**Kick-off: lit FPV racing quadcopter for club racing**

The national drone-sport federation equips its clubs and school teams by yearly tender. Its evening races need a ready-to-fly FPV racing quadcopter with its own lights, so that a crowd can tell the pilots apart. We are bidding for 2,000 a year.

What it must do:

- Fly in the 3.5 inch propeller class on 11.1 V, last a two-minute heat, and lift at least 3.5 times its weight on a fresh pack.
- Weigh under 250 g at take-off, battery included, to stay in the lightest legal class.
- Fit a 240 x 240 x 65 mm case bay, propellers and battery on.
- Show any colour on the body and on all four arms. It may stand lit on the start grid for five minutes in still air.
- Take 3.5 N of thrust at each motor. A 30 N upward knock under a motor must leave no bend.
- Work in dry weather and in sports halls, 0 to 35 °C.

What it must fit:

- The clubs' packs: three cells, 550 mAh, 58 x 31 x 13.5 mm, 46 g, XT30 plug. They are changed by hand between heats.
- The federation's video set. The camera is 20 mm wide, with two M2 holes in each side, 5.8 mm apart. The transmitter is 32.5 x 30.5 x 14.5 mm, with four M1.6 holes on a 25.5 mm square. The antenna head is 16 mm across and 20 mm long.
- The pilot sets the camera by hand anywhere from 30 to 45° upward, and it stays there.

Volunteers do the repairs. They must be able to put right one bent corner of the frame at the field with hand tools and no soldering, and clubs should stock few different spares.

We have turning, milling, laser cutting, 3D printing, a small moulding press and a board assembly line. Regular suppliers do die casting, stamping, extrusion, springs, rubber and foam goods, anodising, painting and cable sets.

# The design

**What decides the design**

At 250 g the aircraft weighs 2.45 N, so 3.5 times its weight is 8.6 N, or 2.15 N a rotor. The hardest load is the 30 N knock, because it acts at the end of a long arm. Light, heat and mass pull against each other throughout.

**Fitting four discs round a transmitter**

1. *Motor spacing: 112 mm fore and aft, 127 mm across.* The 30.5 mm transmitter makes the canopy 34 mm wide at the tail. With 127 mm across, the discs pass 38 mm apart and clear the canopy. A square of 112 mm would run the rear blades into its tail. The envelope is 201 x 216 mm.

2. *Battery underneath, lights on top.* A pack on the roof would hide the main light. Underneath, with its pad, skid plate and strap, it adds 19 mm of height and meets the ground first. A stone could pierce the soft cells and start a fire, so a plate of aluminium 7075-T6, 58 x 40 x 1.5 mm, lies under the pack; carbon might splinter into it. Bridging its whole length under 30 N, the plate sees 30 N x 58 mm / 4 / (35 x 1.5² / 6 mm³) = 33 MPa. Drop tests on stones must show whether 1.5 mm is enough. The strap runs through two slots in the plate and keeps it when the pack is off. Total height is 58 mm.

**Arms that can be changed singly**

3. *Four separate arms between two plates.* A one-piece cross has fewer screws, but one bent arm would scrap the whole frame. One arm shape serves all corners, with two turned over. Two dowels locate each arm. On screws alone, 0.1 mm of play at each, 14.6 mm apart, would let the motor swing about 0.8 mm.

4. *Arm section 9.4 x 3 mm.* At the outer screw the knock gives 30 N x 54 mm / (7.2 x 3² / 6 mm³) = 150 MPa, against 500 MPa at break. A 2 mm arm would see 340 MPa and keep only 30% of the stiffness. A tapered slot lightens the arm and narrows toward the root, where bending is greatest.

5. *Carbon laminate for arms and plates.* In aluminium 7075-T6 the frame would weigh 45 g instead of 26 g, and even without a skid plate the aircraft would come to 250–253 g. Carbon holds pressed dowels and nuts less surely and carries less heat away from the arm lights, so both are to be tested. We need a new supplier for the sheet, which I specify at 500 MPa or more in bending along its fibres. The arms lie along them; the plates are cut at 45° to them, which is within 6° of their ears.

**Drive**

6. *Direct-drive 1804 outrunners, 2,800 rpm per volt, with stock three-blade 89 mm propellers.* I estimate 2.5 N a rotor at 26,200 rpm. That takes 22 mN m. The motor gives 19 mN m continuously and 25 mN m at peak, so full throttle is for bursts. Two 2 x 5 x 2.5 mm bearings carry each shaft, and a clip under the lower one stops thrust from lifting the bell off.

7. *One control board with all four motor bridges.* It sits on silicone grommets, which keep vibration from the gyro. The LED driver stands 5 mm above it on two pin headers that also feed it.

**Light without cooked electronics**

8. *Fifty pixels under the canopy roof and fifteen on each arm.* An arm light takes 15 x 3 x 5 mA = 0.23 A, or 1.2 W. Two strips of heat-conducting tape, 24 x 2.3 mm and 2 mm thick, pass that into the arm at a drop of about 20 K. They lie on the solid laminate beside the slot and leave a 4.8 mm channel for three 1.3 mm motor leads. The roof board is cooled by air entering round the lens. On the grid the processor keeps the transmitter at low power and dims every light, mixed colours on the roof most, until the control board's current shunt reads 0.8 A.

9. *Smoked polycarbonate canopy and arm covers.* The canopy wall is 1.2 mm and the covers are 1.1 mm. A thermoformed canopy would need its screw seats and board boss added afterwards, so I mould it. Each cover is held by the outer arm screw and a cable tie.

**A camera set by hand**

10. *Friction tilt, 25 to 50°.* A slotted bracket with clamp screws would need a key. Here a printed plate on each side turns in the canopy wall, and a squeezed foam washer presses wall against plate. I estimate 150 N mm of hold. Under the 30 N knock (120 m/s² at 250 g) the 8.3 g camera pulls 1 N at up to 10 mm, or 10 N mm. Lugs end the travel.

**Making, at 2,000 a year**

- Arms and plates: drilled and routed from bought carbon sheet, with the dust drawn off. Arms and main plate also have reamed dowel holes.
- Skid plate: routed from aluminium sheet, its edges rounded for the strap (not in the model yet), then anodised.
- Nose block: sawn and milled. Posts: turned from bar. Both in 6061-T6.
- Canopy: moulded with two slides, because its flanks are upright and pierced. Arm covers: a plain open-and-shut mould, which asks for leaning ends.
- Antenna holder: moulded in TPU, because it stretches over antenna and posts.
- Camera plates: printed in PETG. They are too small and few to justify two moulds.
- Pads and washers: die cut. Grommets: moulded silicone. Boards: assembled in panels.
- Bought: motors, propellers, video set, receiver, plugs, strap, dowels, inserts, screws and ties.

**Wiring**

- Two 18 AWG leads run between the plates to the control board. A cable tie on them stops against the main plate, so a pull does not reach the solder.
- Three 24 AWG leads run along each arm. Every light has a keyed plug.
- The roof light and camera leads lie in loops, so that the canopy can be lifted and laid beside the frame.

**Assembly and service**

1. Press nuts and dowels into the main plate. Add posts, nose block and transmitter.
2. Solder the supply, receiver and video leads to the control board on the bench, then fit it.
3. Add receiver, arms, bottom plate and inner screws.
4. Fit the motors and solder their leads.
5. Add antenna holder and antenna.
6. Build roof light and camera into the canopy, plug in and screw down.
7. Add arm lights, covers, outer screws and ties.
8. Check motor directions. Fit propellers, pad, battery, skid plate and strap.

To change an arm, take off the pack, cut that arm's tie and remove the eight frame screws. Turn the propeller until the cover can pass between two blades. Lift the cover, unplug and peel off the light, unscrew the motor, lower the bottom plate and draw the arm off its dowels. At the rear, first bend the radio aerial aside, because it passes under the arms. The motor leads stay soldered. The light goes back on fresh tape, and the cover gets a new tie.

**Check against the brief**

| Target | Verdict |
|---|---|
| Under 250 g | Not shown yet: the sums leave only 7–10 g and rest partly on estimates, and I aimed at 215 g. With an aluminium frame and no skid plate the parts would come to about 241 g; now they come to 241 - 45 + 26 + 9 = 231 g, and wires, solder and board copper bring that to 240–243 g. A thicker main plate would add 3 g, which leaves 4 g should the drop tests ask for a thicker skid plate. Weigh the first article |
| 3.5 times its weight | To be tested; 4 x 2.5 / 2.45 = 4.1 estimated |
| Two-minute heat | To be tested from a full pack; 80% of 0.55 Ah at an assumed 10 A lasts 2.6 min. Five lit minutes at 1.8 A would leave only 1.7 min, so until take-off the processor keeps lights and video to 0.8 A, with every light dimmed and the transmitter at low power. That leaves (0.44 Ah - 0.8 A x 5/60 h) / 10 A = 2.2 min, if tests bear out both currents |
| Case bay | Met: 201 x 216 x 58 mm in a bay of 240 x 240 x 65 mm; a thicker main plate would make it 59 mm high |
| 3.5 N thrust | Met: 18 MPa in the arm and 240 x 3.5/30 = 28 MPa in the main plate, against 500 MPa at break |
| 30 N knock | To be tested on the carbon frame, and whether the arm cover stays whole as the arm bends. By hand calculation the arm sees 150 MPa, the main plate 240 MPa at its outer dowel hole and the bottom plate about 120 MPa, against 500 MPa at break |
| Lights on body and arms | Colours met by 50 three-colour pixels on the body and 15 on each arm, but until take-off every light is dimmed, and mixed colours on the roof most. Whether a crowd can then tell the pilots apart through the smoked covers is to be tested; if not, they must be clearer |
| Five minutes lit; 0 to 35 °C | To be tested on carbon arms with the lights dimmed; at full white an arm light should run about 35 K above the air on an aluminium arm, and hotter on a carbon one. A cold pack gives less, so thrust and flight time must also be tested at 0 °C |
| Pack, plug and video set | Met as drawn: pack 58 x 31 x 13.5 mm with XT30, camera 20 mm wide with holes 5.8 mm apart, transmitter holes on a 25.5 mm square, antenna head 16 mm across; the pack changes by hand |
| Camera 30 to 45° | Range met, with stops at 25 and 50°; grip to be tested |
| One bent corner | Met for a damaged arm, which changes without soldering, though all eight frame screws come out. Not met for the main plate: by the sums above its ear breaks at about 60 N, before the arm does at 100 N, and a new plate means stripping the aircraft. The main plate must be 3 mm thick: at 240 x (2/3)² = 107 MPa, against 150 MPa in the arm, the arm should give way first, which a breaking test must show. That adds about 3 g and sets arms, motors and arm lights 1 mm lower, so the lead routes, the nose block and the lengths of screws and dowels have to be worked out anew |
| Few spares | Met: one arm and one cover fit every corner |

**Weak spots**

- Full throttle draws about 29.7 A through a 30 A plug. This must be measured; if it is more, the processor has to limit the throttle.
- The control board needs the propellers' wash at full throttle and would overheat in still air. How warm it gets under the canopy at 35 °C is still to be measured.
- The arm should ring near 180 Hz in aluminium, while the rotors hover at 12,700 rpm, or 212 Hz. This needs a flight test with carbon arms.
- There is no fuse, because one that blew would drop the aircraft. A short circuit could then start a fire, so we must ask the federation whether it agrees.
- Once the arm covers are on, the canopy's nose screws need an L-key.

**Still with a weak main plate**

The model that follows doesn't have the 3 mm main plate yet. That plate, a supplier for the carbon sheet, the tests of the carbon frame, the drop tests of the skid plate and the other open points above all hold up release.

design.py (build123d, millimetres) builds the pieces and their assembly, and ends with product, the parts list, where each made piece names the folder of its shop programs. Its other words: bodies: what moves as one, the first standing still; joins: how the copies of a body hold; joints: a tree, each at 0 in the pose drawn; holds_by: the pair that keeps a setting, or hand, or load; stops: copies that meet at the end of a range; cables: drawn only; order: each copy with the way it comes from, and how far; show: about six seconds of the product at work; in_place: wound, tied or threaded where it sits; yearly: how many are made in a year; spec: the ratings, loads, sizes and flows of such a product; drives: what moves each axis; balances: it walks, flies, swims or balances. Part 1 of 2:

FILE: design.py
"""Illuminated 3.5 inch FPV racing quadcopter. X points forward, Y left, Z up."""
import math

from build123d import *


# ---- Airframe. Heights count from the deck, the top face of the main plate.
MOTOR_X, MOTOR_Y = 56, 63.5
ARM_ANGLE = 51  # between an arm and the centre line
MAIN_T, ARM_T, BOTTOM_T = 2, 3, 1.5
ARM_TOP = -MAIN_T
ARM_UNDER = ARM_TOP - ARM_T
FRAME_UNDER = ARM_UNDER - BOTTOM_T
M2, M2_CLEAR, M2_PITCH, M2_CORE, RUN_OUT = 2, 2.2, 0.4, 1.6, 1.2
M16, M16_CLEAR, M16_PITCH = 1.6, 1.8, 0.35
HEAD_D, HEAD_H, HEAD_KEY = 3.8, 1.3, 1.3  # M2 button head
INSIDE_R = 1.2  # least inside corner of a routed plate

# ---- Arm. Stations count from the motor toward the body.
ARM_W = 9.4
PAD_TIP, PAD_TIP_W = 12.7, 8.4
PAD_WAIST, PAD_W, PAD_NECK = 0.7, 24, 10.5
PAD_R, NECK_R = 2.5, 7
ROOT_X0, ROOT_X1, ROOT_Y = 13, 22.5, 3.6  # the roots leave channels for strap and leads
INNER_SCREW = (19.4, 7.2)
OUTER_STATION = 54
DOWEL_D, DOWEL_L, DOWEL_TIGHT, DOWEL_SLIP = 2.5, 4, 2.48, 2.53  # ISO 2338; two for each arm, pressed into the main plate
ROOT_DOWEL, DOWEL_STATION = (15.4, 6), 59
ARM_SLOT = [(16, 4.6), (30, 4.6), (45.5, 3.2)]  # station, width; lightens the arm and airs the light above it
MOTOR_PCD, MOTOR_RELIEF = 9, 4.2  # four M2 on a 9 mm circle

# ---- Plates
WAIST_Y, TAIL_Y, MAIN_FRONT = 16, 15.3, 35
EAR_W, EAR_END = 9, 50.7
POST_X, POST_Y, POST_D, POST_H = -38.9, 12, 4, 20
POST_THREAD, POST_PLAIN, POST_CHAMFER = 5, 1.5, 0.3
MAIN_WINDOWS = [(3, 0, 19, 18.6), (-8, 0.8, 9, 12.4), (26.7, 0, 6, 17), (-29, 4.8, 9.6, 9)]  # x, y, length, width; the first lets the leads down, the second takes their tie
BOTTOM_WINDOWS, WINDOW_CORNER = [(3.5, 0, 21, 17), (26.7, 0, 6, 17)], 2
NUT_SHANK, NUT_HOLE, NUT_FLANGE, NUT_FLANGE_H = 3.55, 3.5, 5, 1  # M2 press nut
ACCESS_D = 4  # for the driver, under each board and transmitter screw
BOTTOM_FRONT, BOTTOM_REAR, NOTCH_X, NOTCH_Y = 35, -36, -21, 7.5
NOSE_X, NOSE_Z = 37.9, 0  # the canopy's low screws
BLOCK_X0, BLOCK_STEP, BLOCK_L, BLOCK_H, BLOCK_W = 30.5, 35.3, 10, 8, 24.8  # nose block
BLOCK_CHAMFER, BLOCK_SCREW, BLOCK_THREAD = 2, (32.8, 6), 5

# ---- Canopy
WALL, DRAFT = 1.2, 0.6
CANOPY_FILLET = WALL / 2  # in its inside corners
CANOPY_PLAN = [(-44, 17), (-12, 17), (0, 13.6), (12, 13.2), (23, 13.7), (64, 13.7)]  # x, half width
NOSE_Y = CANOPY_PLAN[-1][1]
ROOF_Z, RIDGE_Y, ROOF_PITCH = 26, 2.6, 13.5
APEX = (21.6, 0, 25.9)
HOOD_CREST, HOOD_SHOULDER, HOOD_FOOT, CHEEK_FOOT = (37.8, 0, 32.2), (39.7, 11, 29.9), (39.5, 14.5, 25.7), (23, 14.5, 23.1)
FACE_TOP, FACE_TIP = (41.4, 28.1), (61, 7.8)  # x, z of the sloping front face
CHIN, SILL_Z = 54, -2.3
TAIL_X, TAIL_FOOT = -42.3, 11.2
SIDE_ARCH = [(-15, 11.4), (-10.8, 17.5), (-2.6, 18.7), (10.5, 18.6), (19, 15.4), (33, 11), (35.2, 6.5), (35.4, SILL_Z)]
WINDOW_W, WINDOW_L, WINDOW_R, WINDOW_UP = 21.6, 27.4, 10, 16.6  # WINDOW_UP: from the tip to its centre
RECESS_D, RECESS_Z, BOSS_D = 4.2, 22.4, 6.4
ROOF_SCREW_X, ROOF_BOSS_D, ROOF_PILOT, ROOF_SCREW_L = 19.5, 4.4, 1.7, 4  # holds the front of the roof board; its tip stays 0.8 under the roof

# ---- Camera and its side plates
PIVOT_X, PIVOT_Z, TILT = 43.3, 11.9, 43
TILT_LOW, TILT_HIGH = 25, 50
CAMERA_W, CAMERA_H, CAMERA_BACK, CAMERA_FRONT, CAMERA_HOLES, CAMERA_EDGE = 20, 19.5, 8.5, 4, 5.8, 1
LENS_BARREL, LENS_FLANGE, LENS_RING, LENS_GLASS = 16.5, 19, 14.6, 11.6
CHEEK_SIDE, CHEEK_R, CHEEK_T, CHEEK_LEAN = 13.4, 2.6, 1.6, 4
SPIGOT_D, SPIGOT_PLAY = 10, 0.3
# Firm microcellular urethane foam, 0.15 MPa at the 26% by which it is squeezed: each washer presses with 13 N, and the tilt holds 150 N mm, 14 N at the lens.
WASHER_D, WASHER_T, WASHER_BORE = 17, 3.3, SPIGOT_D - 0.4  # stretched over the spigot
LUG_R, LUG_SPAN, LUG_AT = 6.3, 24, 135  # ends the tilt

# ---- Arm cover. Heights count from the top of the arm.
COVER_WALL, COVER_W, COVER_SKIRT, COVER_EAVES, COVER_CREST_W = 1.1, 12.2, -2.6, 5, 1.4
COVER_RIDGE = [(13.5, 7.1), (42, 10.4), (57.8, 13.8)]  # station, height
COVER_END, COVER_POINT = COVER_RIDGE[0][0], COVER_RIDGE[-1][0]
GABLE_FILLET, COVER_FILLET = 0.9, COVER_WALL / 2  # inside: along eaves and ridge; round the end wall and the boss
COVER_TIP, COVER_TIP_W = 58, 1.2  # the point, in plan at the foot of the skirt
SHUT_OFF = 3.2  # lean of both open ends, where cavity and core shut on each other
COLLARS, COLLAR_PROUD = [(13, 14.7), (18.2, 19.4)], 0.6  # from station to station; the end face trims the first
TIE_STATION, TIE_W, TIE_T = 16.45, 2.5, 1
WIRE_NOTCH_W, WIRE_NOTCH_H = 4.8, 2.4
INSERT_D, INSERT_L, COVER_BOSS_D = 3, 4, 5  # M2 heat-set insert

# ---- Motor, 1804 outrunner. Heights count from the top of the arm.
BELL_D, RING_Z, RING_H, RING_BORE = 22.5, 4.8, 4.4, 20.6
STATOR_D, STACK_Z, STACK_H, SLOTS, POLES = 18, 5, 4, 12, 14
BASE_D, BASE_T, TUBE_D, TUBE_H = 16, 2.5, 6.6, 9.3
BEARING_D, BEARING_W, BEARING_Z = 5, 2.5, (1, 6.8)  # 2 x 5 x 2.5, shielded
SHAFT_D, STUB_D, SEAT_Z, BELL_UNDER = 2, 1.5, 12.3, 10
SPOKE_W, SPOKE_SPREAD = 0.6, 18

# ---- Propeller. Heights count from its seat on the bell.
HUB_D, HUB_H, PROP_SCREWS, BLADES, CAMBER = 10.2, 5, 5, 3, 0.04
HUB_POCKET_X, HUB_POCKET_L, HUB_POCKET_W, HUB_ROOF = 2.9, 3.6, 2, 1.3
NOSE_T, TRAIL_T = 0.4, 0.25  # thickness of the rounded leading and trailing edges
AEROFOIL = [(0.1, 0.68), (0.33, 1), (0.7, 0.64)]  # share of the chord, share of the swell between the edges
BLADE = [  # radius, leading edge y and z, trailing edge y and z, thickness: 9 to 11% of the chord outside the root
    (3, 2.4, 3.9, -2.5, 1, 1.7), (9, 4.6, 4.4, -4.3, 0.1, 1.4), (15, 5.8, 4.5, -4.9, -0.2, 1.15), (21, 5.7, 4.4, -4.6, 0.3, 1),
    (27, 5.1, 4.2, -4, 1, 0.9), (33, 4.3, 3.9, -3.5, 1.6, 0.8), (39, 3.4, 3.6, -3, 2, 0.65), (45, 2.3, 3.2, -2.5, 2.2, 0.55)]
PROP_D, TIP_R = 89, 3.8
ROTORS = {"front right": (1, -1, 51), "rear right": (-1, -1, 14), "rear left": (-1, 1, 27), "front left": (1, 1, 98)}  # side in x and y, blade angle

# ---- Electronics
STACK_X, STACK_PATTERN = 15.5, 25.5  # 25.5 mm square, M2
CONTROL_SIDE, CONTROL_T, CONTROL_Z, CONTROL_HOLE, CONTROL_R = 31.5, 1.6, 3.9, 3.2, 3
GROMMET_D, GROMMET_H, GROMMET_R = 5.6, 8.4, 0.9
PHASE_EDGE, PHASE_PADS, PHASE_HOLE = 14.2, (7.4, 4.1, 0.8), 1.2  # three motor pads on each edge, from its middle
POWER_PADS, POWER_HOLE, CAP_HOLE = ((-13.6, 6.6), (-13.6, 2.9)), 2.3, 0.8  # battery plus and minus
VIDEO_PADS, RADIO_PADS = [(7.5, -12.4), (7.5, -14.4)], (-5.3, 14.1)  # middles of the rows; the receiver's lies underneath
PROCESSOR_SIDE, PROCESSOR_H = 7, 0.9
HEADERS, HEADER_PITCH, HEADER_H = [(3.3, -10.3), (-3, 9.1)], 1.27, 5  # on the control board: they carry and feed the LED driver
HEADER_W, HEADER_PIN, HEADER_HOLE, HEADER_TAIL = 2.1, 0.4, 0.65, 0.5
DRIVER_X, DRIVER_L, DRIVER_W, DRIVER_T, DRIVER_R = 15, 18, 24, 1, 1.5
FOAM_L, FOAM_T, FOAM_R, FOAM_GAP = 17.4, 1.5, 1, 0.4  # insulates the driver's underside, and touches nothing beneath it
WIRE_PITCH, WIRE_HOLE = 1.5, 0.7
DRIVER_FRONT_ARM, DRIVER_REAR_ARM, DRIVER_ROOF = (-0.7, 10.8), (-5.6, 10.8), (7.6, -2)  # middles of its rows of three holes
CONTROL_TOP = CONTROL_Z + CONTROL_T
DRIVER_Z = CONTROL_TOP + HEADER_H
ROOF_BOARD_T = 1
ROOF_BOARD_PLAN = [(-41.5, 14.9), (-12.5, 14.9), (0, 11.8), (12, 11.5), (23, 11.7)]
ROOF_LED_X, ROOF_LED_PITCH = -32, 5.2
ROOF_LED_Y = [11.1, 11.1, 11.1, 8.5, 8.3, 8.1, 8.1, 8.1, 8.5, 9.8]  # outermost emitter of each row of five
STRIP_START, STRIP_END, STRIP_W, STRIP_T = 15.5, 48, 9.4, 0.8  # arm LED board, by stations
STRIP_LED_START, STRIP_LED_PITCH, STRIP_LED_Y, STRIP_LED_ROWS = 18.6, 4.9, 3.1, 5
SOCKET_L, SOCKET_W, SOCKET_H, SOCKET_PITCH, PLUG_PROUD = 5.35, 5, 3.2, 1, 1.3  # Pico-Clasp, three ways
LOCK_L, LOCK_W, LOCK_H, LOCK_PITCH = 6.1, 8.25, 2, 1.5  # Pico-Lock, three ways, under the roof board
SOCKET_STATION, ROOF_SOCKET = 47.3, (13.1, -5.5)  # at their mouths
TAPE_W, TAPE_T, TAPE_L = 2.3, 2, 24  # two strips pass the light's heat to the arm, and leave a way for the motor leads
VTX_X, VTX_L, VTX_W, VTX_H, VTX_R, VTX_Z, VTX_PATTERN = -19.5, 32.5, 30.5, 14.5, 3, 2, 25.5  # 25.5 mm square, M1.6
USB_X, USB_Z = 6.5, 2.8
VTX_PLUG, GH_W, GH_H, GH_DEPTH = (-3, 10), 9, 3.2, 4  # y and z of the harness socket in its front; JST GH, six ways
CAP_D, CAP_L, CAP_AT, CAP_LEADS = 6.3, 11, (12.3, -5), 2.5  # stands seated on the control board
ANTENNA_Z, ANTENNA_D, ANTENNA_END, ANTENNA_L = 16.2, 16, -68.3, 19
RING_X, RING_W, RING_D = -57.5, 7.5, 20.2
SLEEVE_D, SLEEVE_H = 6.1, 2 * (POST_H - ANTENNA_Z)
HOLDER_BORE, SLEEVE_BORE = ANTENNA_D - 0.6, POST_D - 0.4  # the soft holder stretches over antenna and posts
RECEIVER_X, RECEIVER_Y, RECEIVER_L, RECEIVER_W, RECEIVER_T = -28.5, -6, 11, 10, 2.6
AERIAL_X, AERIAL_D = -35.8, 1.5

# ---- Battery
BATTERY_X, BATTERY_L, BATTERY_W, BATTERY_H = 8, 58, 31, 13.5
MAT_T, MAT_W, MAT_REAR, MAT_FRONT, MAT_NOTCH, MAT_R = 2.5, 21, -20.5, 34, 4.8, 1.5  # keeps the pack from slipping and off the screw heads
BATTERY_TOP = FRAME_UNDER - MAT_T
BATTERY_REAR, BATTERY_Z = BATTERY_X - BATTERY_L / 2, BATTERY_TOP - BATTERY_H / 2
STRAP_X, STRAP_W, STRAP_T = 4.4, 16, 1.5
SKID_W, SKID_T, SKID_R, SKID_SLOT_L, SKID_SLOT_W = 40, 1.5, 4, 19, 2.5  # skid plate, as long as the pack; the strap runs through its slots
DECK = -(BATTERY_TOP - BATTERY_H - SKID_T - STRAP_T)
BALANCE_Y, BALANCE_W, BALANCE_L, BALANCE_T, BALANCE_PITCH = 2, 12.3, 7.5, 4.1, 2.5  # JST XH, four ways, folded against the pack
LEAD_TIE_X, LEAD_TIE_Z, TIE_HEAD, POWER_WIRE = -10, -2.85, (4.4, 3.8, 4.6), 2.2  # strain relief of the 18 AWG leads
PLUG_W, PLUG_H, PLUG_L, PLUG_PITCH, CUP_D, CUP_L = 10.2, 5.2, 10, 5, 2.8, 2  # XT30
MATING_W, MATING_H, MATING_L = 8.2, 3.4, 5  # its keyed nose
SHRINK_L, SHRINK_T = 5, 0.4  # heat-shrink over each solder cup of the battery's plug
PLUG_X, PLUG_Y, PLUG_Z = -31, 3, PLUG_H / 2 - DECK  # the pair's mating face

ALONG = Vector(math.cos(math.radians(ARM_ANGLE)), math.sin(math.radians(ARM_ANGLE)))
ACROSS = Vector(-ALONG.Y, ALONG.X)
ON_FLOOR = (Align.CENTER, Align.CENTER, Align.MIN)
HANGING = (Align.CENTER, Align.CENTER, Align.MAX)


def on_deck(station, across=0):
    """Plan position of a point of the front left arm; across counts toward midships."""
    p = Vector(MOTOR_X, MOTOR_Y) - ALONG * station + ACROSS * across
    return p.X, p.Y


def on_arm(x, y):
    """A plan position in the arm's own coordinates."""
    p = Vector(x - MOTOR_X, y - MOTOR_Y)
    return p.dot(ALONG), p.dot(ACROSS)


def arm_edge(across, x=None, y=None):
    """Where a line along the front left arm crosses the given x or y."""
    x0, y0 = on_deck(0, across)
    return on_deck((x0 - x) / ALONG.X if y is None else (y0 - y) / ALONG.Y, across)


def both_sides(half):
    """A closed outline from its half on +y; corners may carry a radius."""
    return [*half, *((p[0], -p[1], *p[2:]) for p in reversed(half) if p[1])]


def four(x, y):
    return [(sx * x, sy * y) for sx, sy, _ in ROTORS.values()]


def square(x, pitch):
    return [(x + a, b) for a, b in four(pitch / 2, pitch / 2)]


def row(x, y, count=3, across=False, pitch=WIRE_PITCH):
    """Pads in line, fore and aft unless they lie across."""
    steps = [(i - (count - 1) / 2) * pitch for i in range(count)]
    return [(x, y + step) if across else (x + step, y) for step in steps]


def outline(corners):
    """A face through corners (x, y) or (x, y, radius)."""
    with BuildSketch(mode=Mode.PRIVATE) as sketch:
        area = sum(a[0] * b[1] - a[1] * b[0] for a, b in zip(corners, [*corners[1:], corners[0]]))
        Polygon(*[c[:2] for c in (corners if area > 0 else corners[::-1])], align=None)
        for x, y, *radius in corners:
            if radius and radius[0]:
                fillet(sketch.vertices().sort_by_distance((x, y, 0))[0], radius[0])
    return sketch.sketch


OUTER_SCREW = on_deck(OUTER_STATION)
STACK_HOLES, VTX_HOLES = square(STACK_X, STACK_PATTERN), square(VTX_X, VTX_PATTERN)
ACCESS_HOLES = [*STACK_HOLES, *VTX_HOLES]
POST_HOLES = [(POST_X, POST_Y), (POST_X, -POST_Y)]
BLOCK_HOLES = both_sides([BLOCK_SCREW])
MOTOR_HOLES = four(*[MOTOR_PCD / 2 * math.sqrt(0.5)] * 2)
ARM_HOLES = [on_arm(*INNER_SCREW), on_arm(*OUTER_SCREW)]
DOWELS = [*four(*ROOT_DOWEL), *four(*on_deck(DOWEL_STATION))]
ARM_DOWELS = [on_arm(*ROOT_DOWEL), (-DOWEL_STATION, 0)]
PHASE_HOLES = [[(-a, -PHASE_EDGE) for a in PHASE_PADS], [(-PHASE_EDGE, -a) for a in PHASE_PADS],  # right, rear, left and front edge
               [(a, PHASE_EDGE) for a in PHASE_PADS], [(PHASE_EDGE, a) for a in PHASE_PADS]]
CAP_HOLES = row(*CAP_AT, 2, across=True, pitch=CAP_LEADS)
HEADER_HOLES = [row(x, y, pitch=HEADER_PITCH) for x, y in HEADERS]
FEED_HOLES = [[(x + STACK_X - DRIVER_X, y) for x, y in holes] for holes in HEADER_HOLES]
VIDEO_LANDS, RADIO_LANDS = [pad for middle in VIDEO_PADS for pad in row(*middle)], row(*RADIO_PADS, 4)
ARM_LIGHT_HOLES = [row((DRIVER_FRONT_ARM if sx > 0 else DRIVER_REAR_ARM)[0], sy * DRIVER_FRONT_ARM[1]) for sx, sy, _ in ROTORS.values()]
ROOF_LIGHT_HOLES = row(*DRIVER_ROOF, across=True)


# ---------------------------------------------------------------- frame
def make_arm():
    """One arm serves all four corners: two are turned over."""
    pad = [(-PAD_NECK, ARM_W / 2, NECK_R), (-PAD_WAIST, PAD_W / 2, PAD_R), (PAD_TIP, PAD_TIP_W / 2, PAD_R)]
    root = [(arm_edge(-ARM_W / 2, x=ROOT_X1), 4), ((ROOT_X1, ROOT_Y), 2), ((ROOT_X0, ROOT_Y), 2), (arm_edge(ARM_W / 2, x=ROOT_X0), 4)]
    with BuildPart() as arm:
        extrude(outline([*both_sides(pad), *((*on_arm(*p), r) for p, r in root)]), amount=ARM_T)
        with BuildSketch():
            Circle(MOTOR_RELIEF / 2)
            with Locations(*MOTOR_HOLES, *ARM_HOLES):
                Circle(M2_CLEAR / 2)
            with Locations(*ARM_DOWELS):
                Circle(DOWEL_SLIP / 2)
            add(arm_slot())
        extrude(amount=ARM_T, mode=Mode.SUBTRACT)
    return arm.part


def arm_slot():
    """It narrows toward the root, where the arm is bent most."""
    (first, wide), _, (last, narrow) = ARM_SLOT
    with BuildSketch(mode=Mode.PRIVATE) as slot:
        with BuildLine():
            for side in (1, -1):
                Polyline(*[(-station, side * width / 2) for station, width in ARM_SLOT])
            ThreePointArc((-first, wide / 2), (wide / 2 - first, 0), (-first, -wide / 2))
            ThreePointArc((-last, narrow / 2), (-last - narrow / 2, 0), (-last, -narrow / 2))
        make_face()
    return slot.sketch


def windows(rows):
    with BuildSketch(mode=Mode.PRIVATE) as sketch:
        for x, y, length, width in rows:
            with Locations((x, y)):
                RectangleRounded(length, width, WINDOW_CORNER)
    return sketch.sketch


def ear():
    """Corners of a plate's ear over the front left arm root, from midships forward."""
    return [(*arm_edge(EAR_W / 2, y=WAIST_Y), 3), (*on_deck(EAR_END + 1.5, EAR_W / 2), 1.5), (*on_deck(EAR_END, EAR_W / 2 - 2), 1.5),
            (*on_deck(EAR_END, 2 - EAR_W / 2), 1.5), (*on_deck(EAR_END + 1.5, -EAR_W / 2), 1.5), (*arm_edge(-EAR_W / 2, y=TAIL_Y), INSIDE_R)]


def aft(corners):
    return [(-x, y, r) for x, y, r in reversed(corners)]


def make_main_plate():
    tail = [(POST_X + 0.7, POST_Y - 6, 2), (POST_X - 3.3, POST_Y - 2.8, 2.5), (POST_X - 3.3, TAIL_Y, 3.2)]
    nose = [(MAIN_FRONT - 4, WAIST_Y, 3), (MAIN_FRONT, WAIST_Y - 5, 1.5)]
    with BuildPart() as plate:
        extrude(outline(both_sides([*tail, *aft(ear()), *ear(), *nose])), amount=MAIN_T)
        with BuildSketch():
            with Locations(*four(*OUTER_SCREW), *STACK_HOLES, *POST_HOLES, *BLOCK_HOLES):
                Circle(M2_CLEAR / 2)
            with Locations(*four(*INNER_SCREW)):
                Circle(NUT_HOLE / 2)
            with Locations(*VTX_HOLES):
                Circle(M16_CLEAR / 2)
            with Locations(*DOWELS):
                Circle(DOWEL_TIGHT / 2)
            add(windows(MAIN_WINDOWS))
        extrude(amount=MAIN_T, mode=Mode.SUBTRACT)
    return plate.part


def make_bottom_plate():
    tail = [(NOTCH_X, NOTCH_Y - 2, 3), (NOTCH_X - 6, NOTCH_Y, 3), (BOTTOM_REAR, NOTCH_Y + 1.5, 2.5), (BOTTOM_REAR, WAIST_Y + 0.5, 3.5)]
    nose = [(BOTTOM_FRONT - 1.5, WAIST_Y + 0.5, 4), (BOTTOM_FRONT, NOTCH_Y, 3)]
    with BuildPart() as plate:
        extrude(outline(both_sides([*tail, *aft(ear()), *ear(), *nose])), amount=BOTTOM_T)
        with BuildSketch():
            with Locations(*four(*OUTER_SCREW), *four(*INNER_SCREW), *BLOCK_HOLES):
                Circle(M2_CLEAR / 2)
            with Locations(*ACCESS_HOLES):
                Circle(ACCESS_D / 2)
            add(windows(BOTTOM_WINDOWS))
        extrude(amount=BOTTOM_T, mode=Mode.SUBTRACT)
    return plate.part


def make_post():
    """Knurled aluminium post, tapped M2 at both ends."""
    with BuildPart() as post:
        Cylinder(POST_D / 2, POST_H, align=ON_FLOOR)
        chamfer(post.edges().filter_by(GeomType.CIRCLE), POST_CHAMFER)
        with Locations(Pos(0, 0, POST_H), Rot(180, 0, 0)):
            CounterBoreHole(M2_CORE / 2, M2 / 2, POST_THREAD, POST_THREAD + RUN_OUT)
    return post.part


def make_nose_block():
    """Hangs on two screws through the main plate, whose tips locate the bottom plate; takes the canopy's low screws."""
    x1, top = BLOCK_X0 + BLOCK_L, ARM_UNDER + BLOCK_H
    with BuildPart() as block:
        with BuildSketch(Plane.XZ):
            Polygon((BLOCK_X0, ARM_UNDER), (x1, ARM_UNDER), (x1, top - BLOCK_CHAMFER), (x1 - BLOCK_CHAMFER, top),
                    (BLOCK_STEP, top), (BLOCK_STEP, ARM_TOP), (BLOCK_X0, ARM_TOP), align=None)
        extrude(amount=BLOCK_W / 2, both=True)
        with Locations(*[(x, y, ARM_UNDER) for x, y in BLOCK_HOLES]):
            Cylinder(M2 / 2, ARM_T, align=ON_FLOOR, mode=Mode.SUBTRACT)
        with Locations(*[Pos(NOSE_X, side * BLOCK_W / 2, NOSE_Z) * Rot(-90 * side, 0, 0) for side in (1, -1)]):
            CounterBoreHole(M2_CORE / 2, M2 / 2, BLOCK_THREAD, BLOCK_THREAD + RUN_OUT)
    return block.part


# ---------------------------------------------------------------- canopy
FACE_UP = Vector(FACE_TOP[0] - FACE_TIP[0], 0, FACE_TOP[1] - FACE_TIP[1]).normalized()
FACE = Plane(Vector(FACE_TIP[0], 0, FACE_TIP[1]) + FACE_UP * WINDOW_UP, x_dir=(0, 1, 0), z_dir=(FACE_UP.Z, 0, -FACE_UP.X))
CANOPY_LOW, CANOPY_HIGH = -4, 36


def facet(a, b, c):
    """The plane through three points, its normal upward."""
    normal = (Vector(b) - Vector(a)).cross(Vector(c) - Vector(a))
    return Plane(a, z_dir=normal if normal.Z > 0 else -normal)


def peak(facets, inset):
    """What lies under the given facets and their mirror images, ahead of the waist."""
    with BuildPart(mode=Mode.PRIVATE) as solid:
        with Locations((40, 0, CANOPY_LOW)):
            Box(50, 36, CANOPY_HIGH - CANOPY_LOW, align=ON_FLOOR)
        for points in facets:
            for side in (1, -1):
                split(bisect_by=facet(*[(x, side * y, z) for x, y, z in points]).offset(-inset), keep=Keep.BOTTOM)
    return solid.part


def canopy_plans(inset):
    """Plans below and above the canopy; with an inset, those of its inner walls, which have draft."""
    lean = math.tan(math.radians(DRAFT)) * (CANOPY_HIGH - CANOPY_LOW)
    return [Pos(0, 0, z) * outline(both_sides([(x, y - thick) for x, y in CANOPY_PLAN]))
            for z, thick in ((CANOPY_LOW, inset and inset - 0.1), (CANOPY_HIGH, inset and inset - 0.1 + lean))]


def canopy_body(inset=0.0):
    """The canopy's faceted form; with an inset, the room inside it."""
    pitch, plans = math.radians(ROOF_PITCH), canopy_plans(inset)
    top, ridge = ROOF_Z - inset, RIDGE_Y - inset * math.tan(pitch / 2)
    roof = [(y, z) for z, y in both_sides([(CANOPY_LOW, 18), (top - (18 - ridge) * math.tan(pitch), 18), (top, ridge)])]
    hood = peak([(APEX, HOOD_CREST, HOOD_SHOULDER), (APEX, HOOD_SHOULDER, HOOD_FOOT)], inset)
    cheeks = peak([(APEX, HOOD_FOOT, CHEEK_FOOT)], inset)
    with BuildPart(mode=Mode.PRIVATE) as body:
        extrude(Plane.YZ * outline(roof), amount=70, both=True)
        add([hood, cheeks])
        split(bisect_by=FACE.offset(-inset), keep=Keep.BOTTOM)
        if inset:
            add(Solid.make_loft([p.wire() for p in plans], ruled=True), mode=Mode.INTERSECT)
        else:
            extrude(plans[0], amount=CANOPY_HIGH - CANOPY_LOW, mode=Mode.INTERSECT)
    return body.part


def canopy_underside():
    """Side view of what is open behind and beneath the canopy."""
    beyond_tip = (2 * FACE_TIP[0] - CHIN, 2 * FACE_TIP[1] - SILL_Z)
    arch = [(x, z, r) for (x, z), r in zip(SIDE_ARCH, (0.8, 1.5, 0, 12, 0, 3.5, 3, 1.5))]
    return Plane.XZ * outline([(-60, ROOF_Z + 1), (TAIL_X, ROOF_Z + 1), (TAIL_X, TAIL_FOOT), *arch, (CHIN, SILL_Z), beyond_tip, (80, beyond_tip[1]), (80, -20), (-60, -20)])


def sector(radius, start, end):
    """A slice of a disc, with two straight chords for its outer edge."""
    return outline([(0, 0), *((radius * math.cos(math.radians(a)), radius * math.sin(math.radians(a))) for a in (start, (start + end) / 2, end))])


def canopy_side_holes():
    """Bore and stop notch for a camera plate, and the low screw's hole."""
    notch = sector(LUG_R + SPIGOT_PLAY, LUG_AT - LUG_SPAN / 2 + TILT_LOW - TILT, LUG_AT + LUG_SPAN / 2 + TILT_HIGH - TILT)
    with BuildSketch(mode=Mode.PRIVATE) as holes:
        with Locations((PIVOT_X, PIVOT_Z)):
            Circle((SPIGOT_D + SPIGOT_PLAY) / 2)
            add(notch)
        with Locations((NOSE_X, NOSE_Z)):
            Circle(M2_CLEAR / 2)
    return Plane.XZ * holes.sketch


def canopy_window():
    with BuildSketch(mode=Mode.PRIVATE) as window:
        RectangleRounded(WINDOW_W, WINDOW_L, WINDOW_R)
    return FACE * window.sketch


def canopy_room():
    """The hollow, less the seats of the two tail screws, which are tied to the walls, and the boss for the roof board, which is cored up to the roof.

    It is drawn smaller by the fillet and then grown, which rounds every corner."""
    r, seat, roof = CANOPY_FILLET, POST_H + ROOF_BOARD_T, ROOF_Z - WALL
    boss = [(ROOF_PILOT / 2, seat), (ROOF_BOSS_D / 2, seat), (ROOF_BOSS_D / 2 + 0.07, roof - 0.05, r / 2), (ROOF_BOSS_D / 2 + r, roof + 0.05), (ROOF_PILOT / 2, roof + 0.05)]
    body = canopy_body(WALL + r)
    with BuildPart(mode=Mode.PRIVATE) as room:
        add(body)
        with BuildSketch(Plane.XY.offset(seat - r)):
            with Locations(*[(x - 3, y + math.copysign(3, y)) for x, y in POST_HOLES]):
                RectangleRounded(BOSS_D + 6 + 2 * r, BOSS_D + 6 + 2 * r, BOSS_D / 2 + r)
        extrude(amount=ROOF_Z - seat + r, mode=Mode.SUBTRACT)
        offset(amount=r, kind=Kind.ARC)
        revolve(Plane.XZ * Pos(ROOF_SCREW_X, 0) * outline(boss), Axis((ROOF_SCREW_X, 0, 0), (0, 0, 1)), mode=Mode.SUBTRACT)
    return room.part


def canopy_screw_seats():
    with BuildPart(mode=Mode.PRIVATE) as seats:
        with Locations(*[(x, y, RECESS_Z) for x, y in POST_HOLES]):
            Cylinder(RECESS_D / 2, 4, align=ON_FLOOR)
            Cylinder(M2_CLEAR / 2, RECESS_Z - POST_H - ROOF_BOARD_T, align=HANGING)
    return seats.part


def make_canopy():
    outside, room, seats = canopy_body(), canopy_room(), canopy_screw_seats()
    with BuildPart() as canopy:
        add(outside)
        add(room, mode=Mode.SUBTRACT)
        add(seats, mode=Mode.SUBTRACT)
        extrude(canopy_underside(), amount=20, both=True, mode=Mode.SUBTRACT)
        extrude(canopy_window(), amount=WALL, both=True, mode=Mode.SUBTRACT)
        extrude(canopy_side_holes(), amount=20, both=True, mode=Mode.SUBTRACT)
    return canopy.part


# ---------------------------------------------------------------- camera plates and antenna holder
def camera_plate(hand):
    """Lies on its outer face. The spigot seats on the camera and turns in the canopy's wall."""
    half, lean = CHEEK_SIDE / 2, CHEEK_SIDE / 2 * math.tan(math.radians(CHEEK_LEAN))
    lug = sector(LUG_R, LUG_AT - LUG_SPAN / 2, LUG_AT + LUG_SPAN / 2)
    with BuildPart(mode=Mode.PRIVATE) as plate:
        extrude(outline([(-half - lean, half, CHEEK_R), (-half, -half, CHEEK_R), (half - lean, -half, CHEEK_R), (half, half, CHEEK_R)]), amount=CHEEK_T)
        chamfer(plate.edges().group_by(Axis.Z)[0], 0.3)
        with Locations((0, 0, CHEEK_T)):
            Cylinder(SPIGOT_D / 2, NOSE_Y - CAMERA_W / 2, align=ON_FLOOR)
        chamfer(plate.edges().group_by(Axis.Z)[-1], 0.3)
        extrude(Pos(0, 0, CHEEK_T) * lug, amount=WALL)
        with PolarLocations(CAMERA_HOLES / 2, 2, TILT + 90):
            Cylinder(M2_CLEAR / 2, 20, mode=Mode.SUBTRACT)
        if hand < 0:
            mirror(about=Plane.XZ, mode=Mode.REPLACE)
    return plate.part


def make_camera_plate_left():
    return camera_plate(1)


def make_camera_plate_right():
    return camera_plate(-1)


def make_friction_washer():
    """Keeps a camera plate in the canopy until the camera is in; then it presses the wall against the plate, which holds the tilt."""
    with BuildPart() as washer:
        with BuildSketch():
            Circle(WASHER_D / 2)
            Circle(WASHER_BORE / 2, mode=Mode.SUBTRACT)
        extrude(amount=WASHER_T)
    return washer.part


def antenna_seat(length):
    """The bore for the antenna's head, from just ahead of the ring rearward."""
    return Pos(RING_X + RING_W + 2, 0, ANTENNA_Z) * Rot(0, -90, 0) * Solid.make_cylinder(HOLDER_BORE / 2, length)


def make_antenna_holder():
    """A ring round the antenna's head, on two stays that slip over the posts. It has draft up and down from the antenna's axis."""
    lean, half = math.tan(math.radians(1)), SLEEVE_H / 2
    stay = [(RING_X + 1.5, RING_D / 2 - 1.6, 2), (RING_X + RING_W, RING_D / 2 - 1.1, 3.2), (POST_X, POST_Y - 0.4, SLEEVE_D - 1.1)]  # x, y, width
    seat = antenna_seat(RING_W + 2)
    with BuildPart() as holder:
        with BuildSketch(Plane.YZ.offset(RING_X)):
            with Locations((0, ANTENNA_Z)):
                Circle(RING_D / 2)
        extrude(amount=RING_W)
        for way in (1, -1):
            split(bisect_by=Plane((RING_X + RING_W, 0, ANTENNA_Z), z_dir=(1, 0, way * lean)), keep=Keep.BOTTOM)
        for side in (1, -1):
            sections = [[(x, side * y + a, ANTENNA_Z + z) for a, z in both_sides([(wide / 2, 0), (wide / 2 - half * lean, half), (half * lean - wide / 2, half), (-wide / 2, 0)])] for x, y, wide in stay]
            add(Solid.make_loft([Wire.make_polygon(corners) for corners in sections], ruled=True))
        add(seat, mode=Mode.SUBTRACT)
        with Locations(*[Pos(x, y, ANTENNA_Z) * Rot(turn, 0, 0) for x, y in POST_HOLES for turn in (0, 180)]):
            Cone(SLEEVE_D / 2, SLEEVE_D / 2 - half * lean, half, align=ON_FLOOR)
        with Locations(*[(x, y, ANTENNA_Z) for x, y in POST_HOLES]):
            Cylinder(SLEEVE_BORE / 2, SLEEVE_H, mode=Mode.SUBTRACT)
    return holder.part


# ---------------------------------------------------------------- arm cover
def ridge_height(station):
    (s0, z0), (s1, z1) = COVER_RIDGE[:2] if station <= COVER_RIDGE[1][0] else COVER_RIDGE[1:]
    return z0 + (z1 - z0) * (station - s0) / (s1 - s0)


def gable(station, inset=0.0, foot=COVER_SKIRT):
    """Corners (y, z) of the cover's section, set in by a wall or out by a collar."""
    half = lambda z: COVER_W / 2 - (z - COVER_SKIRT) * math.tan(math.radians(1))
    top = ridge_height(station)
    slope = math.atan2(top - COVER_EAVES, half(COVER_EAVES) - COVER_CREST_W / 2)
    eaves = COVER_EAVES - inset * math.tan(math.pi / 4 - slope / 2)
    crest = COVER_CREST_W / 2 - min(inset, 0) / 4
    top = eaves + (half(eaves) - inset - crest) * math.tan(slope)
    return [(y, z) for z, y in both_sides([(foot, half(foot) - inset), (eaves, half(eaves) - inset), (top, crest)])]


def cover_body(stations, inset=0.0, foot=COVER_SKIRT, radius=0.0):
    sections = [Plane.YZ.offset(-s) * outline([(y, z, radius * (z > foot)) for y, z in gable(s, inset, foot)]) for s in stations]
    return Solid.make_loft([section.wire() for section in sections], ruled=True)


def cover_point():
    """Plan of the cover at its foot: it ends in a point, whose edge toward midships stands square to the body."""
    wide = COVER_TIP_W / 2 + 10 / math.tan(math.radians(ARM_ANGLE))
    return both_sides([(-COVER_TIP, COVER_TIP_W / 2), (-COVER_TIP + 10, wide), (-COVER_END + 5, wide)])


def cover_end(inset=0.0):
    """The face toward the motor; with an inset, the inside of that wall."""
    return Plane((-COVER_END - inset, 0, WIRE_NOTCH_H), z_dir=(1, 0, math.tan(math.radians(SHUT_OFF))))


def cover_outside():
    with BuildPart(mode=Mode.PRIVATE) as body:
        add(cover_body([COVER_END - 0.5, COVER_RIDGE[1][0], COVER_POINT + 1]))
        add([cover_body(stations, -COLLAR_PROUD) for stations in COLLARS])
        extrude(Pos(0, 0, COVER_SKIRT) * outline(cover_point()), amount=20, taper=SHUT_OFF, mode=Mode.INTERSECT)
        split(bisect_by=cover_end(), keep=Keep.BOTTOM)
    return body.part


def cover_room():
    """The hollow of the cover, less the insert's boss and the end wall that stands on the arm."""
    lean, foot = math.tan(math.radians(1)), COVER_SKIRT - 1
    with BuildPart(mode=Mode.PRIVATE) as room:
        add(cover_body([COVER_END - 1, COVER_RIDGE[1][0], COVER_POINT + 2], COVER_WALL, foot, GABLE_FILLET))
        split(bisect_by=cover_end(COVER_WALL), keep=Keep.BOTTOM)
        fillet(room.faces().sort_by(Axis.X)[-1].edges().sort_by(Axis.Z)[1:], COVER_FILLET)
        with BuildSketch(Plane.YZ.offset(1 - COVER_END)):  # ways for the arm and the motor leads
            add(outline(gable(COVER_END, COVER_WALL, foot)))
            Rectangle(COVER_W, 20, align=(Align.CENTER, Align.MIN), mode=Mode.SUBTRACT)
            RectangleRounded(WIRE_NOTCH_W, 2 * WIRE_NOTCH_H, COVER_FILLET)
        extrude(amount=-4)
        with Locations((-OUTER_STATION, 0, MAIN_T)):
            Cone(COVER_BOSS_D / 2, COVER_BOSS_D / 2 + 12 * lean, 12, align=ON_FLOOR, mode=Mode.SUBTRACT)
        fillet([e for e in room.faces().filter_by(GeomType.CONE).edges() if min((e @ 0).Z, (e @ 1).Z) > COVER_EAVES], COVER_FILLET)
        with Locations((-OUTER_STATION, 0, MAIN_T)):
            Cylinder(INSERT_D / 2, INSERT_L + 0.5, align=ON_FLOOR)
            Cone(INSERT_D / 2 - 0.2, INSERT_D / 2 - 0.4, INSERT_L + 3, align=ON_FLOOR)
    return room.part


def make_arm_cover():
    outside, room = cover_outside(), cover_room()
    with BuildPart() as cover:
        add(outside)
        add(room, mode=Mode.SUBTRACT)
    return cover.part


# ---------------------------------------------------------------- propellers, a stock size that is bought in pairs
def blade_line(row, hand, lift):
    """Points across a blade from leading to trailing edge: its back (lift 1) or its face (-1)."""
    r, y0, z0, y1, z1, thick = row
    y0, y1, edges = y0 - NOSE_T / 2, y1 + TRAIL_T / 2, lambda t: NOSE_T + (TRAIL_T - NOSE_T) * t
    swell = thick - edges(AEROFOIL[1][0])
    return [Vector(r, hand * (y0 + (y1 - y0) * t), z0 + (z1 - z0) * t + 4 * CAMBER * (y0 - y1) * t * (1 - t) + lift * (edges(t) + swell * full) / 2)
            for t, full in ((0, 0), *AEROFOIL, (1, 0))]


def blade_section(row, hand):
    back, face = blade_line(row, hand, 1), blade_line(row, hand, -1)
    edge = lambda a, b, way: Edge.make_three_point_arc(a, (a + b) / 2 + Vector(0, way * 0.4 * (a - b).length, 0), b)
    return Wire([Edge.make_spline(back), edge(back[-1], face[-1], -hand), Edge.make_spline(face[::-1]), edge(face[0], back[0], hand)])


def propeller_holes():
    """For the motor's 1.5 mm shaft and two M2 screws, 5 mm apart."""
    with BuildSketch(mode=Mode.PRIVATE) as holes:
        Circle(STUB_D / 2 + 0.025)
        with GridLocations(1, PROP_SCREWS, 1, 2):
            Circle(M2_CLEAR / 2)
    return holes.sketch


def hub_pockets():
    with BuildPart(mode=Mode.PRIVATE) as pockets:
        with BuildSketch():
            with GridLocations(2 * HUB_POCKET_X, 1, 2, 1):
                SlotOverall(HUB_POCKET_L, HUB_POCKET_W, rotation=90)
        extrude(amount=HUB_H - HUB_ROOF, taper=1)
    return pockets.part


def propeller(hand):
    """89 mm, three blades; hand 1 turns anticlockwise, seen from above."""
    with BuildPart(mode=Mode.PRIVATE) as blade:
        add(Solid.make_loft([blade_section(row, hand) for row in BLADE]))
        with BuildSketch():
            with Locations((PROP_D / 2, 0)):
                Rectangle(TIP_R, 4 * TIP_R)
            with Locations((PROP_D / 2 - TIP_R, 0)):
                Circle(TIP_R, mode=Mode.SUBTRACT)
        extrude(amount=HUB_H, mode=Mode.SUBTRACT)
    with BuildPart(mode=Mode.PRIVATE) as prop:
        Cone(HUB_D / 2, HUB_D / 2 - HUB_H * math.tan(math.radians(DRAFT)), HUB_H, align=ON_FLOOR, rotation=(0, 0, 60))
        chamfer(prop.edges().group_by(Axis.Z)[-1], 0.25)
        with PolarLocations(0, BLADES):
            add(blade.part)
        extrude(propeller_holes(), amount=HUB_H, mode=Mode.SUBTRACT)
        add(hub_pockets(), mode=Mode.SUBTRACT)
    return prop.part


def make_propeller_ccw():
    return propeller(1)


def make_propeller_cw():
    return propeller(-1)


# ---------------------------------------------------------------- boards and soft parts
def make_control_board():
    with BuildPart() as board:
        with BuildSketch():
            RectangleRounded(CONTROL_SIDE, CONTROL_SIDE, CONTROL_R)
            with GridLocations(STACK_PATTERN, STACK_PATTERN, 2, 2):
                Circle(CONTROL_HOLE / 2, mode=Mode.SUBTRACT)
            for holes, d in ((sum(PHASE_HOLES, []), PHASE_HOLE), (POWER_PADS, POWER_HOLE), (CAP_HOLES, CAP_HOLE), (sum(HEADER_HOLES, []), HEADER_HOLE)):
                with Locations(*holes):
                    Circle(d / 2, mode=Mode.SUBTRACT)
        extrude(amount=CONTROL_T)
    return board.part


def make_led_driver_board():
    with BuildPart() as board:
        with BuildSketch():
            RectangleRounded(DRIVER_L, DRIVER_W, DRIVER_R)
            with Locations(*sum(ARM_LIGHT_HOLES, []), *ROOF_LIGHT_HOLES):
                Circle(WIRE_HOLE / 2, mode=Mode.SUBTRACT)
            with Locations(*sum(FEED_HOLES, [])):
                Circle(HEADER_HOLE / 2, mode=Mode.SUBTRACT)
        extrude(amount=DRIVER_T)
    return board.part


def roof_board_outline():
    tail = ROOF_BOARD_PLAN[0][0]
    return outline(both_sides([(tail + 5.5, 3.5, 3), (tail, 4.5, 1), *((x, y, 1.5) for x, y in ROOF_BOARD_PLAN)]))


def make_roof_led_board():
    with BuildPart() as board:
        extrude(roof_board_outline(), amount=ROOF_BOARD_T)
        with Locations(*POST_HOLES, (ROOF_SCREW_X, 0)):
            Cylinder(M2_CLEAR / 2, ROOF_BOARD_T, align=ON_FLOOR, mode=Mode.SUBTRACT)
    return board.part


def make_arm_led_board():
    with BuildPart() as board:
        with BuildSketch():
            with Locations((-(STRIP_START + STRIP_END) / 2, 0)):
                RectangleRounded(STRIP_END - STRIP_START, STRIP_W, 1)
        extrude(amount=STRIP_T)
    return board.part


def make_grommet():
    """Soft mount: the control board sits in its waist."""
    waist = [(GROMMET_D / 2, CONTROL_Z, 0.4), (CONTROL_HOLE / 2, CONTROL_Z), (CONTROL_HOLE / 2, CONTROL_Z + CONTROL_T), (GROMMET_D / 2, CONTROL_Z + CONTROL_T, 0.4)]
    with BuildPart() as grommet:
        revolve(Plane.XZ * outline([(M2 / 2, 0), (GROMMET_D / 2, 0, GROMMET_R), *waist, (GROMMET_D / 2, GROMMET_H, GROMMET_R), (M2 / 2, GROMMET_H)]), Axis.Z)
    return grommet.part


def battery_pad_plan():
    """Notched round the heads of the inner arm screws."""
    (x, y), half = INNER_SCREW, MAT_NOTCH / 2
    side = [(MAT_REAR, y - half), (half - x, y - half), (half - x, MAT_W / 2), (x - half, MAT_W / 2), (x - half, y - half), (x + half, y - half), (x + half, MAT_W / 2), (MAT_FRONT, MAT_W / 2)]
    return both_sides([(*corner, MAT_R) for corner in side])


def make_battery_pad():
    with BuildPart() as pad:
        extrude(outline(battery_pad_plan()), amount=MAT_T)
    return pad.part


def make_skid_plate():
    """Lies between pack and strap, and shields the cells from stones."""
    with BuildPart() as plate:
        with BuildSketch():
            RectangleRounded(BATTERY_L, SKID_W, SKID_R)
            with Locations(*[(STRAP_X - BATTERY_X, side * (BATTERY_W + STRAP_T) / 2) for side in (1, -1)]):
                SlotOverall(SKID_SLOT_L, SKID_SLOT_W, mode=Mode.SUBTRACT)
        extrude(amount=SKID_T)
    return plate.part


def driver_pad_plan():
    """It stops short of both pin headers."""
    ((x, y), *_), ((_, left), *_) = FEED_HOLES
    half, right, clear = FOAM_L / 2, FOAM_GAP - DRIVER_W / 2, HEADER_W / 2 + FOAM_GAP
    corners = [(-half, right), (x - clear, right), (x - clear, y + clear), (half, y + clear), (half, left - clear), (-half, left - clear)]
    return [(*corner, FOAM_R) for corner in corners]


def make_driver_pad():
    with BuildPart() as pad:
        extrude(outline(driver_pad_plan()), amount=FOAM_T)
    return pad.part

# ---------------------------------------------------------------- the motor, bought as a unit
def make_motor_base():
    with BuildPart() as base:
        with BuildSketch():
            Circle(BASE_D / 2)
            with PolarLocations(BASE_D / 2 + 0.5, 4):
                Circle(3.2, mode=Mode.SUBTRACT)
            with Locations(*MOTOR_HOLES):
                Circle(M2 / 2, mode=Mode.SUBTRACT)
        extrude(amount=BASE_T)
        Cylinder(TUBE_D / 2, TUBE_H, align=ON_FLOOR)
        Cylinder(BEARING_D / 2 - 0.4, TUBE_H, align=ON_FLOOR, mode=Mode.SUBTRACT)
        with Locations((0, 0, BEARING_Z[0] + BEARING_W)):
            Cylinder(BEARING_D / 2, TUBE_H, align=HANGING, mode=Mode.SUBTRACT)
        with Locations((0, 0, BEARING_Z[1])):
            Cylinder(BEARING_D / 2, TUBE_H, align=ON_FLOOR, mode=Mode.SUBTRACT)
    return base.part


def make_motor_stator():
    with BuildPart() as stator:
        with BuildSketch(Plane.XY.offset(STACK_Z)):
            Circle(STATOR_D / 2)
            Circle(STATOR_D / 2 - 0.7, mode=Mode.SUBTRACT)
            with PolarLocations(STATOR_D / 2, SLOTS, 180 / SLOTS):
                Rectangle(3, 1.2, mode=Mode.SUBTRACT)
            with PolarLocations(6.3, SLOTS):
                Rectangle(4.6, 1.2)
            Circle(4.5)
            Circle(TUBE_D / 2, mode=Mode.SUBTRACT)
        extrude(amount=STACK_H)
    return stator.part


def make_motor_winding():
    """Twelve coils, and the ring of their connections beneath."""
    with BuildPart() as coil:
        for r, wide, high, long in ((5, 2.1, 0.9, 2.9), (5, 2.4, 1.3, 0.55), (5.8, 2.7, 1.4, 0.55), (6.6, 2.9, 1.4, 0.55), (7.4, 3.1, 1.3, 0.55)):
            with BuildSketch(Plane.YZ.offset(r)):
                with Locations((0, STACK_Z + STACK_H / 2)):
                    RectangleRounded(wide, STACK_H + high, 0.7)
                    Rectangle(1.2, STACK_H, mode=Mode.SUBTRACT)
            extrude(amount=long)
    with BuildPart() as winding:
        with BuildSketch(Plane.XY.offset(STACK_Z - 1.5)):
            Circle(6.2)
            Circle(4.9, mode=Mode.SUBTRACT)
        extrude(amount=1.2)
        with PolarLocations(0, SLOTS):
            add(coil.part)
    return winding.part


def make_motor_bearing():
    with BuildPart() as bearing:
        Cylinder(BEARING_D / 2, BEARING_W, align=ON_FLOOR)
        Cylinder(SHAFT_D / 2, BEARING_W, align=ON_FLOOR, mode=Mode.SUBTRACT)
        with BuildSketch(Plane.XY, Plane.XY.offset(BEARING_W - 0.15)):  # shields
            Circle(BEARING_D / 2 - 0.4)
            Circle(SHAFT_D / 2 + 0.45, mode=Mode.SUBTRACT)
        extrude(amount=0.15, mode=Mode.SUBTRACT)
    return bearing.part


def make_motor_shaft():
    r, clip, collar, end = SHAFT_D / 2, BEARING_Z[0] - 0.05, BEARING_Z[1] + BEARING_W + 0.05, SEAT_Z + HUB_H - 1
    with BuildPart() as shaft:
        revolve(Plane.XZ * outline([(0, 0.1), (r, 0.1), (r, clip - 0.4), (0.75, clip - 0.4), (0.75, clip), (r, clip), (r, collar), (r + 0.4, collar), (r + 0.4, BELL_UNDER),
                                    (r, BELL_UNDER), (r, SEAT_Z), (STUB_D / 2, SEAT_Z), (STUB_D / 2, end - 0.3), (STUB_D / 2 - 0.3, end), (0, end)]), Axis.Z)
    return shaft.part


def make_motor_clip():
    with BuildPart() as clip:
        with BuildSketch(Plane.XY.offset(BEARING_Z[0] - 0.45)):
            Circle(1.8)
            Circle(0.75, mode=Mode.SUBTRACT)
            Rectangle(2, 1.2, align=(Align.MIN, Align.CENTER), mode=Mode.SUBTRACT)
        extrude(amount=0.4)
    return clip.part


def make_motor_bell():
    """Hub, four pairs of spokes and the rim."""
    rim, r, bore = RING_Z + RING_H, BELL_D / 2, RING_BORE / 2
    with BuildPart() as bell:
        revolve(Plane.XZ * outline([(SHAFT_D / 2, BELL_UNDER), (8.8, BELL_UNDER), (bore - 0.4, rim), (r, rim), (r, rim + 0.4), (r - 0.5, rim + 0.8),
                                    (bore - 0.3, rim + 1), (4.4, SEAT_Z - 0.5), (4, SEAT_Z), (SHAFT_D / 2, SEAT_Z)]), Axis.Z)
        with BuildSketch():
            Circle(r + 1)
            Circle(bore, mode=Mode.SUBTRACT)
            Circle(4.2)
            for spread in (SPOKE_SPREAD, -SPOKE_SPREAD):
                with PolarLocations(0, 4, spread):
                    Polygon(*both_sides([(3, SPOKE_W / 2), (8.7, SPOKE_W / 2), (9.2, 0.8), (bore + 0.2, 1)])[::-1], align=None)
            with GridLocations(1, PROP_SCREWS, 1, 2):
                Circle(M2 / 2, mode=Mode.SUBTRACT)
        extrude(amount=SEAT_Z, mode=Mode.INTERSECT)
    return bell.part


def make_motor_ring():
    with BuildPart() as ring:
        with BuildSketch(Plane.XY.offset(RING_Z)):
            Circle(BELL_D / 2)
            Circle(RING_BORE / 2, mode=Mode.SUBTRACT)
        extrude(amount=RING_H)
    return ring.part


def make_motor_magnet():
    with BuildPart() as magnet:
        with BuildSketch(Plane.XY.offset(STACK_Z)):
            Circle(RING_BORE / 2)
            Circle(STATOR_D / 2 + 0.2, mode=Mode.SUBTRACT)
            Rectangle(BELL_D, 3.5, align=(Align.MIN, Align.CENTER), mode=Mode.INTERSECT)
        extrude(amount=STACK_H)
    return magnet.part


# ---------------------------------------------------------------- other bought parts
def make_camera():
    """Looks along +X from its pivot; two M2 holes in each side."""
    with BuildPart() as camera:
        with BuildSketch(Plane.XZ):
            Polygon(*both_sides([(CAMERA_FRONT, CAMERA_H / 2), (-2, CAMERA_H / 2), (-CAMERA_BACK, 4)]), align=None)
        extrude(amount=CAMERA_W / 2, both=True)
        chamfer(camera.edges().filter_by(Axis.Y, reverse=True), CAMERA_EDGE)
        with BuildSketch(Plane.YZ.offset(CAMERA_FRONT)):
            Circle(LENS_BARREL / 2)
        extrude(amount=3.4)
        with BuildSketch(Plane.YZ.offset(CAMERA_FRONT + 3.4)):
            Circle(LENS_FLANGE / 2)
        extrude(amount=2)
        with BuildSketch(Plane.YZ.offset(CAMERA_FRONT + 5.4)):  # the hood's upper and lower petals
            Circle(LENS_FLANGE / 2)
            Circle(LENS_FLANGE / 2 - 1.2, mode=Mode.SUBTRACT)
            Rectangle(11, LENS_FLANGE + 1, mode=Mode.INTERSECT)
        extrude(amount=1.4)
        with BuildSketch(Plane.YZ.offset(CAMERA_FRONT + 5.4)):
            Circle(LENS_RING / 2)
            Circle(LENS_GLASS / 2, mode=Mode.SUBTRACT)
        extrude(amount=0.8)
        with BuildSketch(Plane.YZ.offset(CAMERA_FRONT + 5.4)):  # seam round the lens ring
            Circle(LENS_RING / 2 + 0.4)
            Circle(LENS_RING / 2, mode=Mode.SUBTRACT)
        extrude(amount=-0.5, mode=Mode.SUBTRACT)
        with BuildSketch(Plane.YZ.offset(CAMERA_FRONT + 6.2)):  # step down to the glass
            Circle(LENS_GLASS / 2 + 0.7)
        extrude(amount=-0.3, mode=Mode.SUBTRACT)
        with Locations(*[(0, y, z) for y, z in four(CAMERA_W / 2, CAMERA_HOLES / 2)]):
            Cylinder(M2 / 2, 7, rotation=(90, 0, 0), mode=Mode.SUBTRACT)
    return camera.part


def make_camera_lens():
    with BuildPart() as lens:
        with BuildSketch():
            with BuildLine():
                front = CAMERA_FRONT + 5.4
                Polyline((front + 1.6, 0), (front, 0), (front, LENS_GLASS / 2), (front + 0.4, LENS_GLASS / 2))
                TangentArc((front + 1.6, 0), (front + 0.4, LENS_GLASS / 2), tangent=(0, 1))
            make_face()
        revolve(axis=Axis.X)
    return lens.part


def gh_nose(tight=0.0):
    """The part of the harness plug that goes into the transmitter; its latch on top keys it."""
    with BuildSketch(mode=Mode.PRIVATE) as nose:
        Rectangle(GH_W + tight, GH_H)
        with Locations((0, GH_H / 2)):
            Rectangle(3, 1.6)
    return Plane.YZ * nose.sketch


def make_video_plug():
    with BuildPart() as plug:
        extrude(gh_nose(0.04), amount=-GH_DEPTH)
        extrude(gh_nose(0.04), amount=PLUG_PROUD)
    return plug.part


def make_video_transmitter():
    with BuildPart() as box:
        with BuildSketch():
            RectangleRounded(VTX_L, VTX_W, VTX_R)
        extrude(amount=VTX_H)
        chamfer(box.edges().filter_by(Axis.Z, reverse=True), 0.6)
        right = Plane.XZ.offset(VTX_W / 2)
        with BuildSketch(right):  # USB-C socket round its tongue
            with Locations((USB_X, USB_Z)):
                SlotOverall(8.4, 2.6)
                Rectangle(6.7, 0.7, mode=Mode.SUBTRACT)
        extrude(amount=-6.2, mode=Mode.SUBTRACT)
        with BuildSketch(right):  # card slot and vents
            with Locations((-0.5, 6)):
                SlotOverall(12, 0.9)
            with Locations(*[(-11 + 2.2 * i, 3.2) for i in range(4)], *[(2 + 2.2 * i, 9.6) for i in range(3)]):
                SlotOverall(3.6, 0.9, rotation=-55)
        extrude(amount=-1.5, mode=Mode.SUBTRACT)
        with BuildSketch(right):  # label panel
            with Locations((-1.5, 9.7)):
                Rectangle(22.5, 5.2)
        extrude(amount=-0.3, mode=Mode.SUBTRACT)
        with BuildSketch(Plane.XY.offset(VTX_H)):  # sunk heads of the case screws
            with GridLocations(VTX_PATTERN, VTX_PATTERN, 2, 2):
                Circle(1.8)
                Circle(1.4, mode=Mode.SUBTRACT)
                RegularPolygon(0.65, 6, major_radius=False)
        extrude(amount=-0.8, mode=Mode.SUBTRACT)
        extrude(Pos(VTX_L / 2, *VTX_PLUG) * gh_nose(), amount=-GH_DEPTH, mode=Mode.SUBTRACT)
        with GridLocations(VTX_PATTERN, VTX_PATTERN, 2, 2):
            Cylinder(M16 / 2, 3, align=ON_FLOOR, mode=Mode.SUBTRACT)
    return box.part


def make_video_antenna():
    """Head, neck and stem, along +X from the cap."""
    r = ANTENNA_D / 2
    with BuildPart() as antenna:
        revolve(outline([(0, 0), (0, r - 0.3, 1), (10, r), (ANTENNA_L + 1, r, 2), (ANTENNA_L + 1, 4, 1.2), (ANTENNA_L + 4.5, 2.9), (ANTENNA_L + 4.5, 1.8),
                         (ANTENNA_L + 9, 1.8), (ANTENNA_L + 9, 0)]), Axis.X)
        with BuildSketch(Plane.XY.offset(r - 0.6), Plane.XY.offset(-r - 0.4)):  # flutes in the cap, above and below
            SlotOverall(9, 2)
        extrude(amount=1, mode=Mode.SUBTRACT)
    return antenna.part


def make_receiver():
    with BuildPart() as receiver:
        Box(RECEIVER_L, RECEIVER_W, RECEIVER_T, align=HANGING)
        fillet(receiver.edges().filter_by(Axis.X), 0.8)
    return receiver.part


def make_receiver_aerial():
    """T dipole: its whiskers pass under the rear arms."""
    with BuildPart() as aerial:
        with BuildLine():
            way = Spline(*[(x, y, z) for x, y, z in both_sides([(-5.5, 38, -4.4), (-2.5, 28, -3.6), (-0.3, 18, -1.9), (0, 9, -1.6), (0, 0, -1.6)])])
        with BuildSketch(Plane(way @ 0, z_dir=way % 0)):
            Circle(AERIAL_D / 2)
        sweep()
        Box(3, 9, RECEIVER_T, align=HANGING)
    return aerial.part


def make_processor():
    with BuildPart() as chip:
        Box(PROCESSOR_SIDE, PROCESSOR_SIDE, PROCESSOR_H, align=ON_FLOOR)
    return chip.part
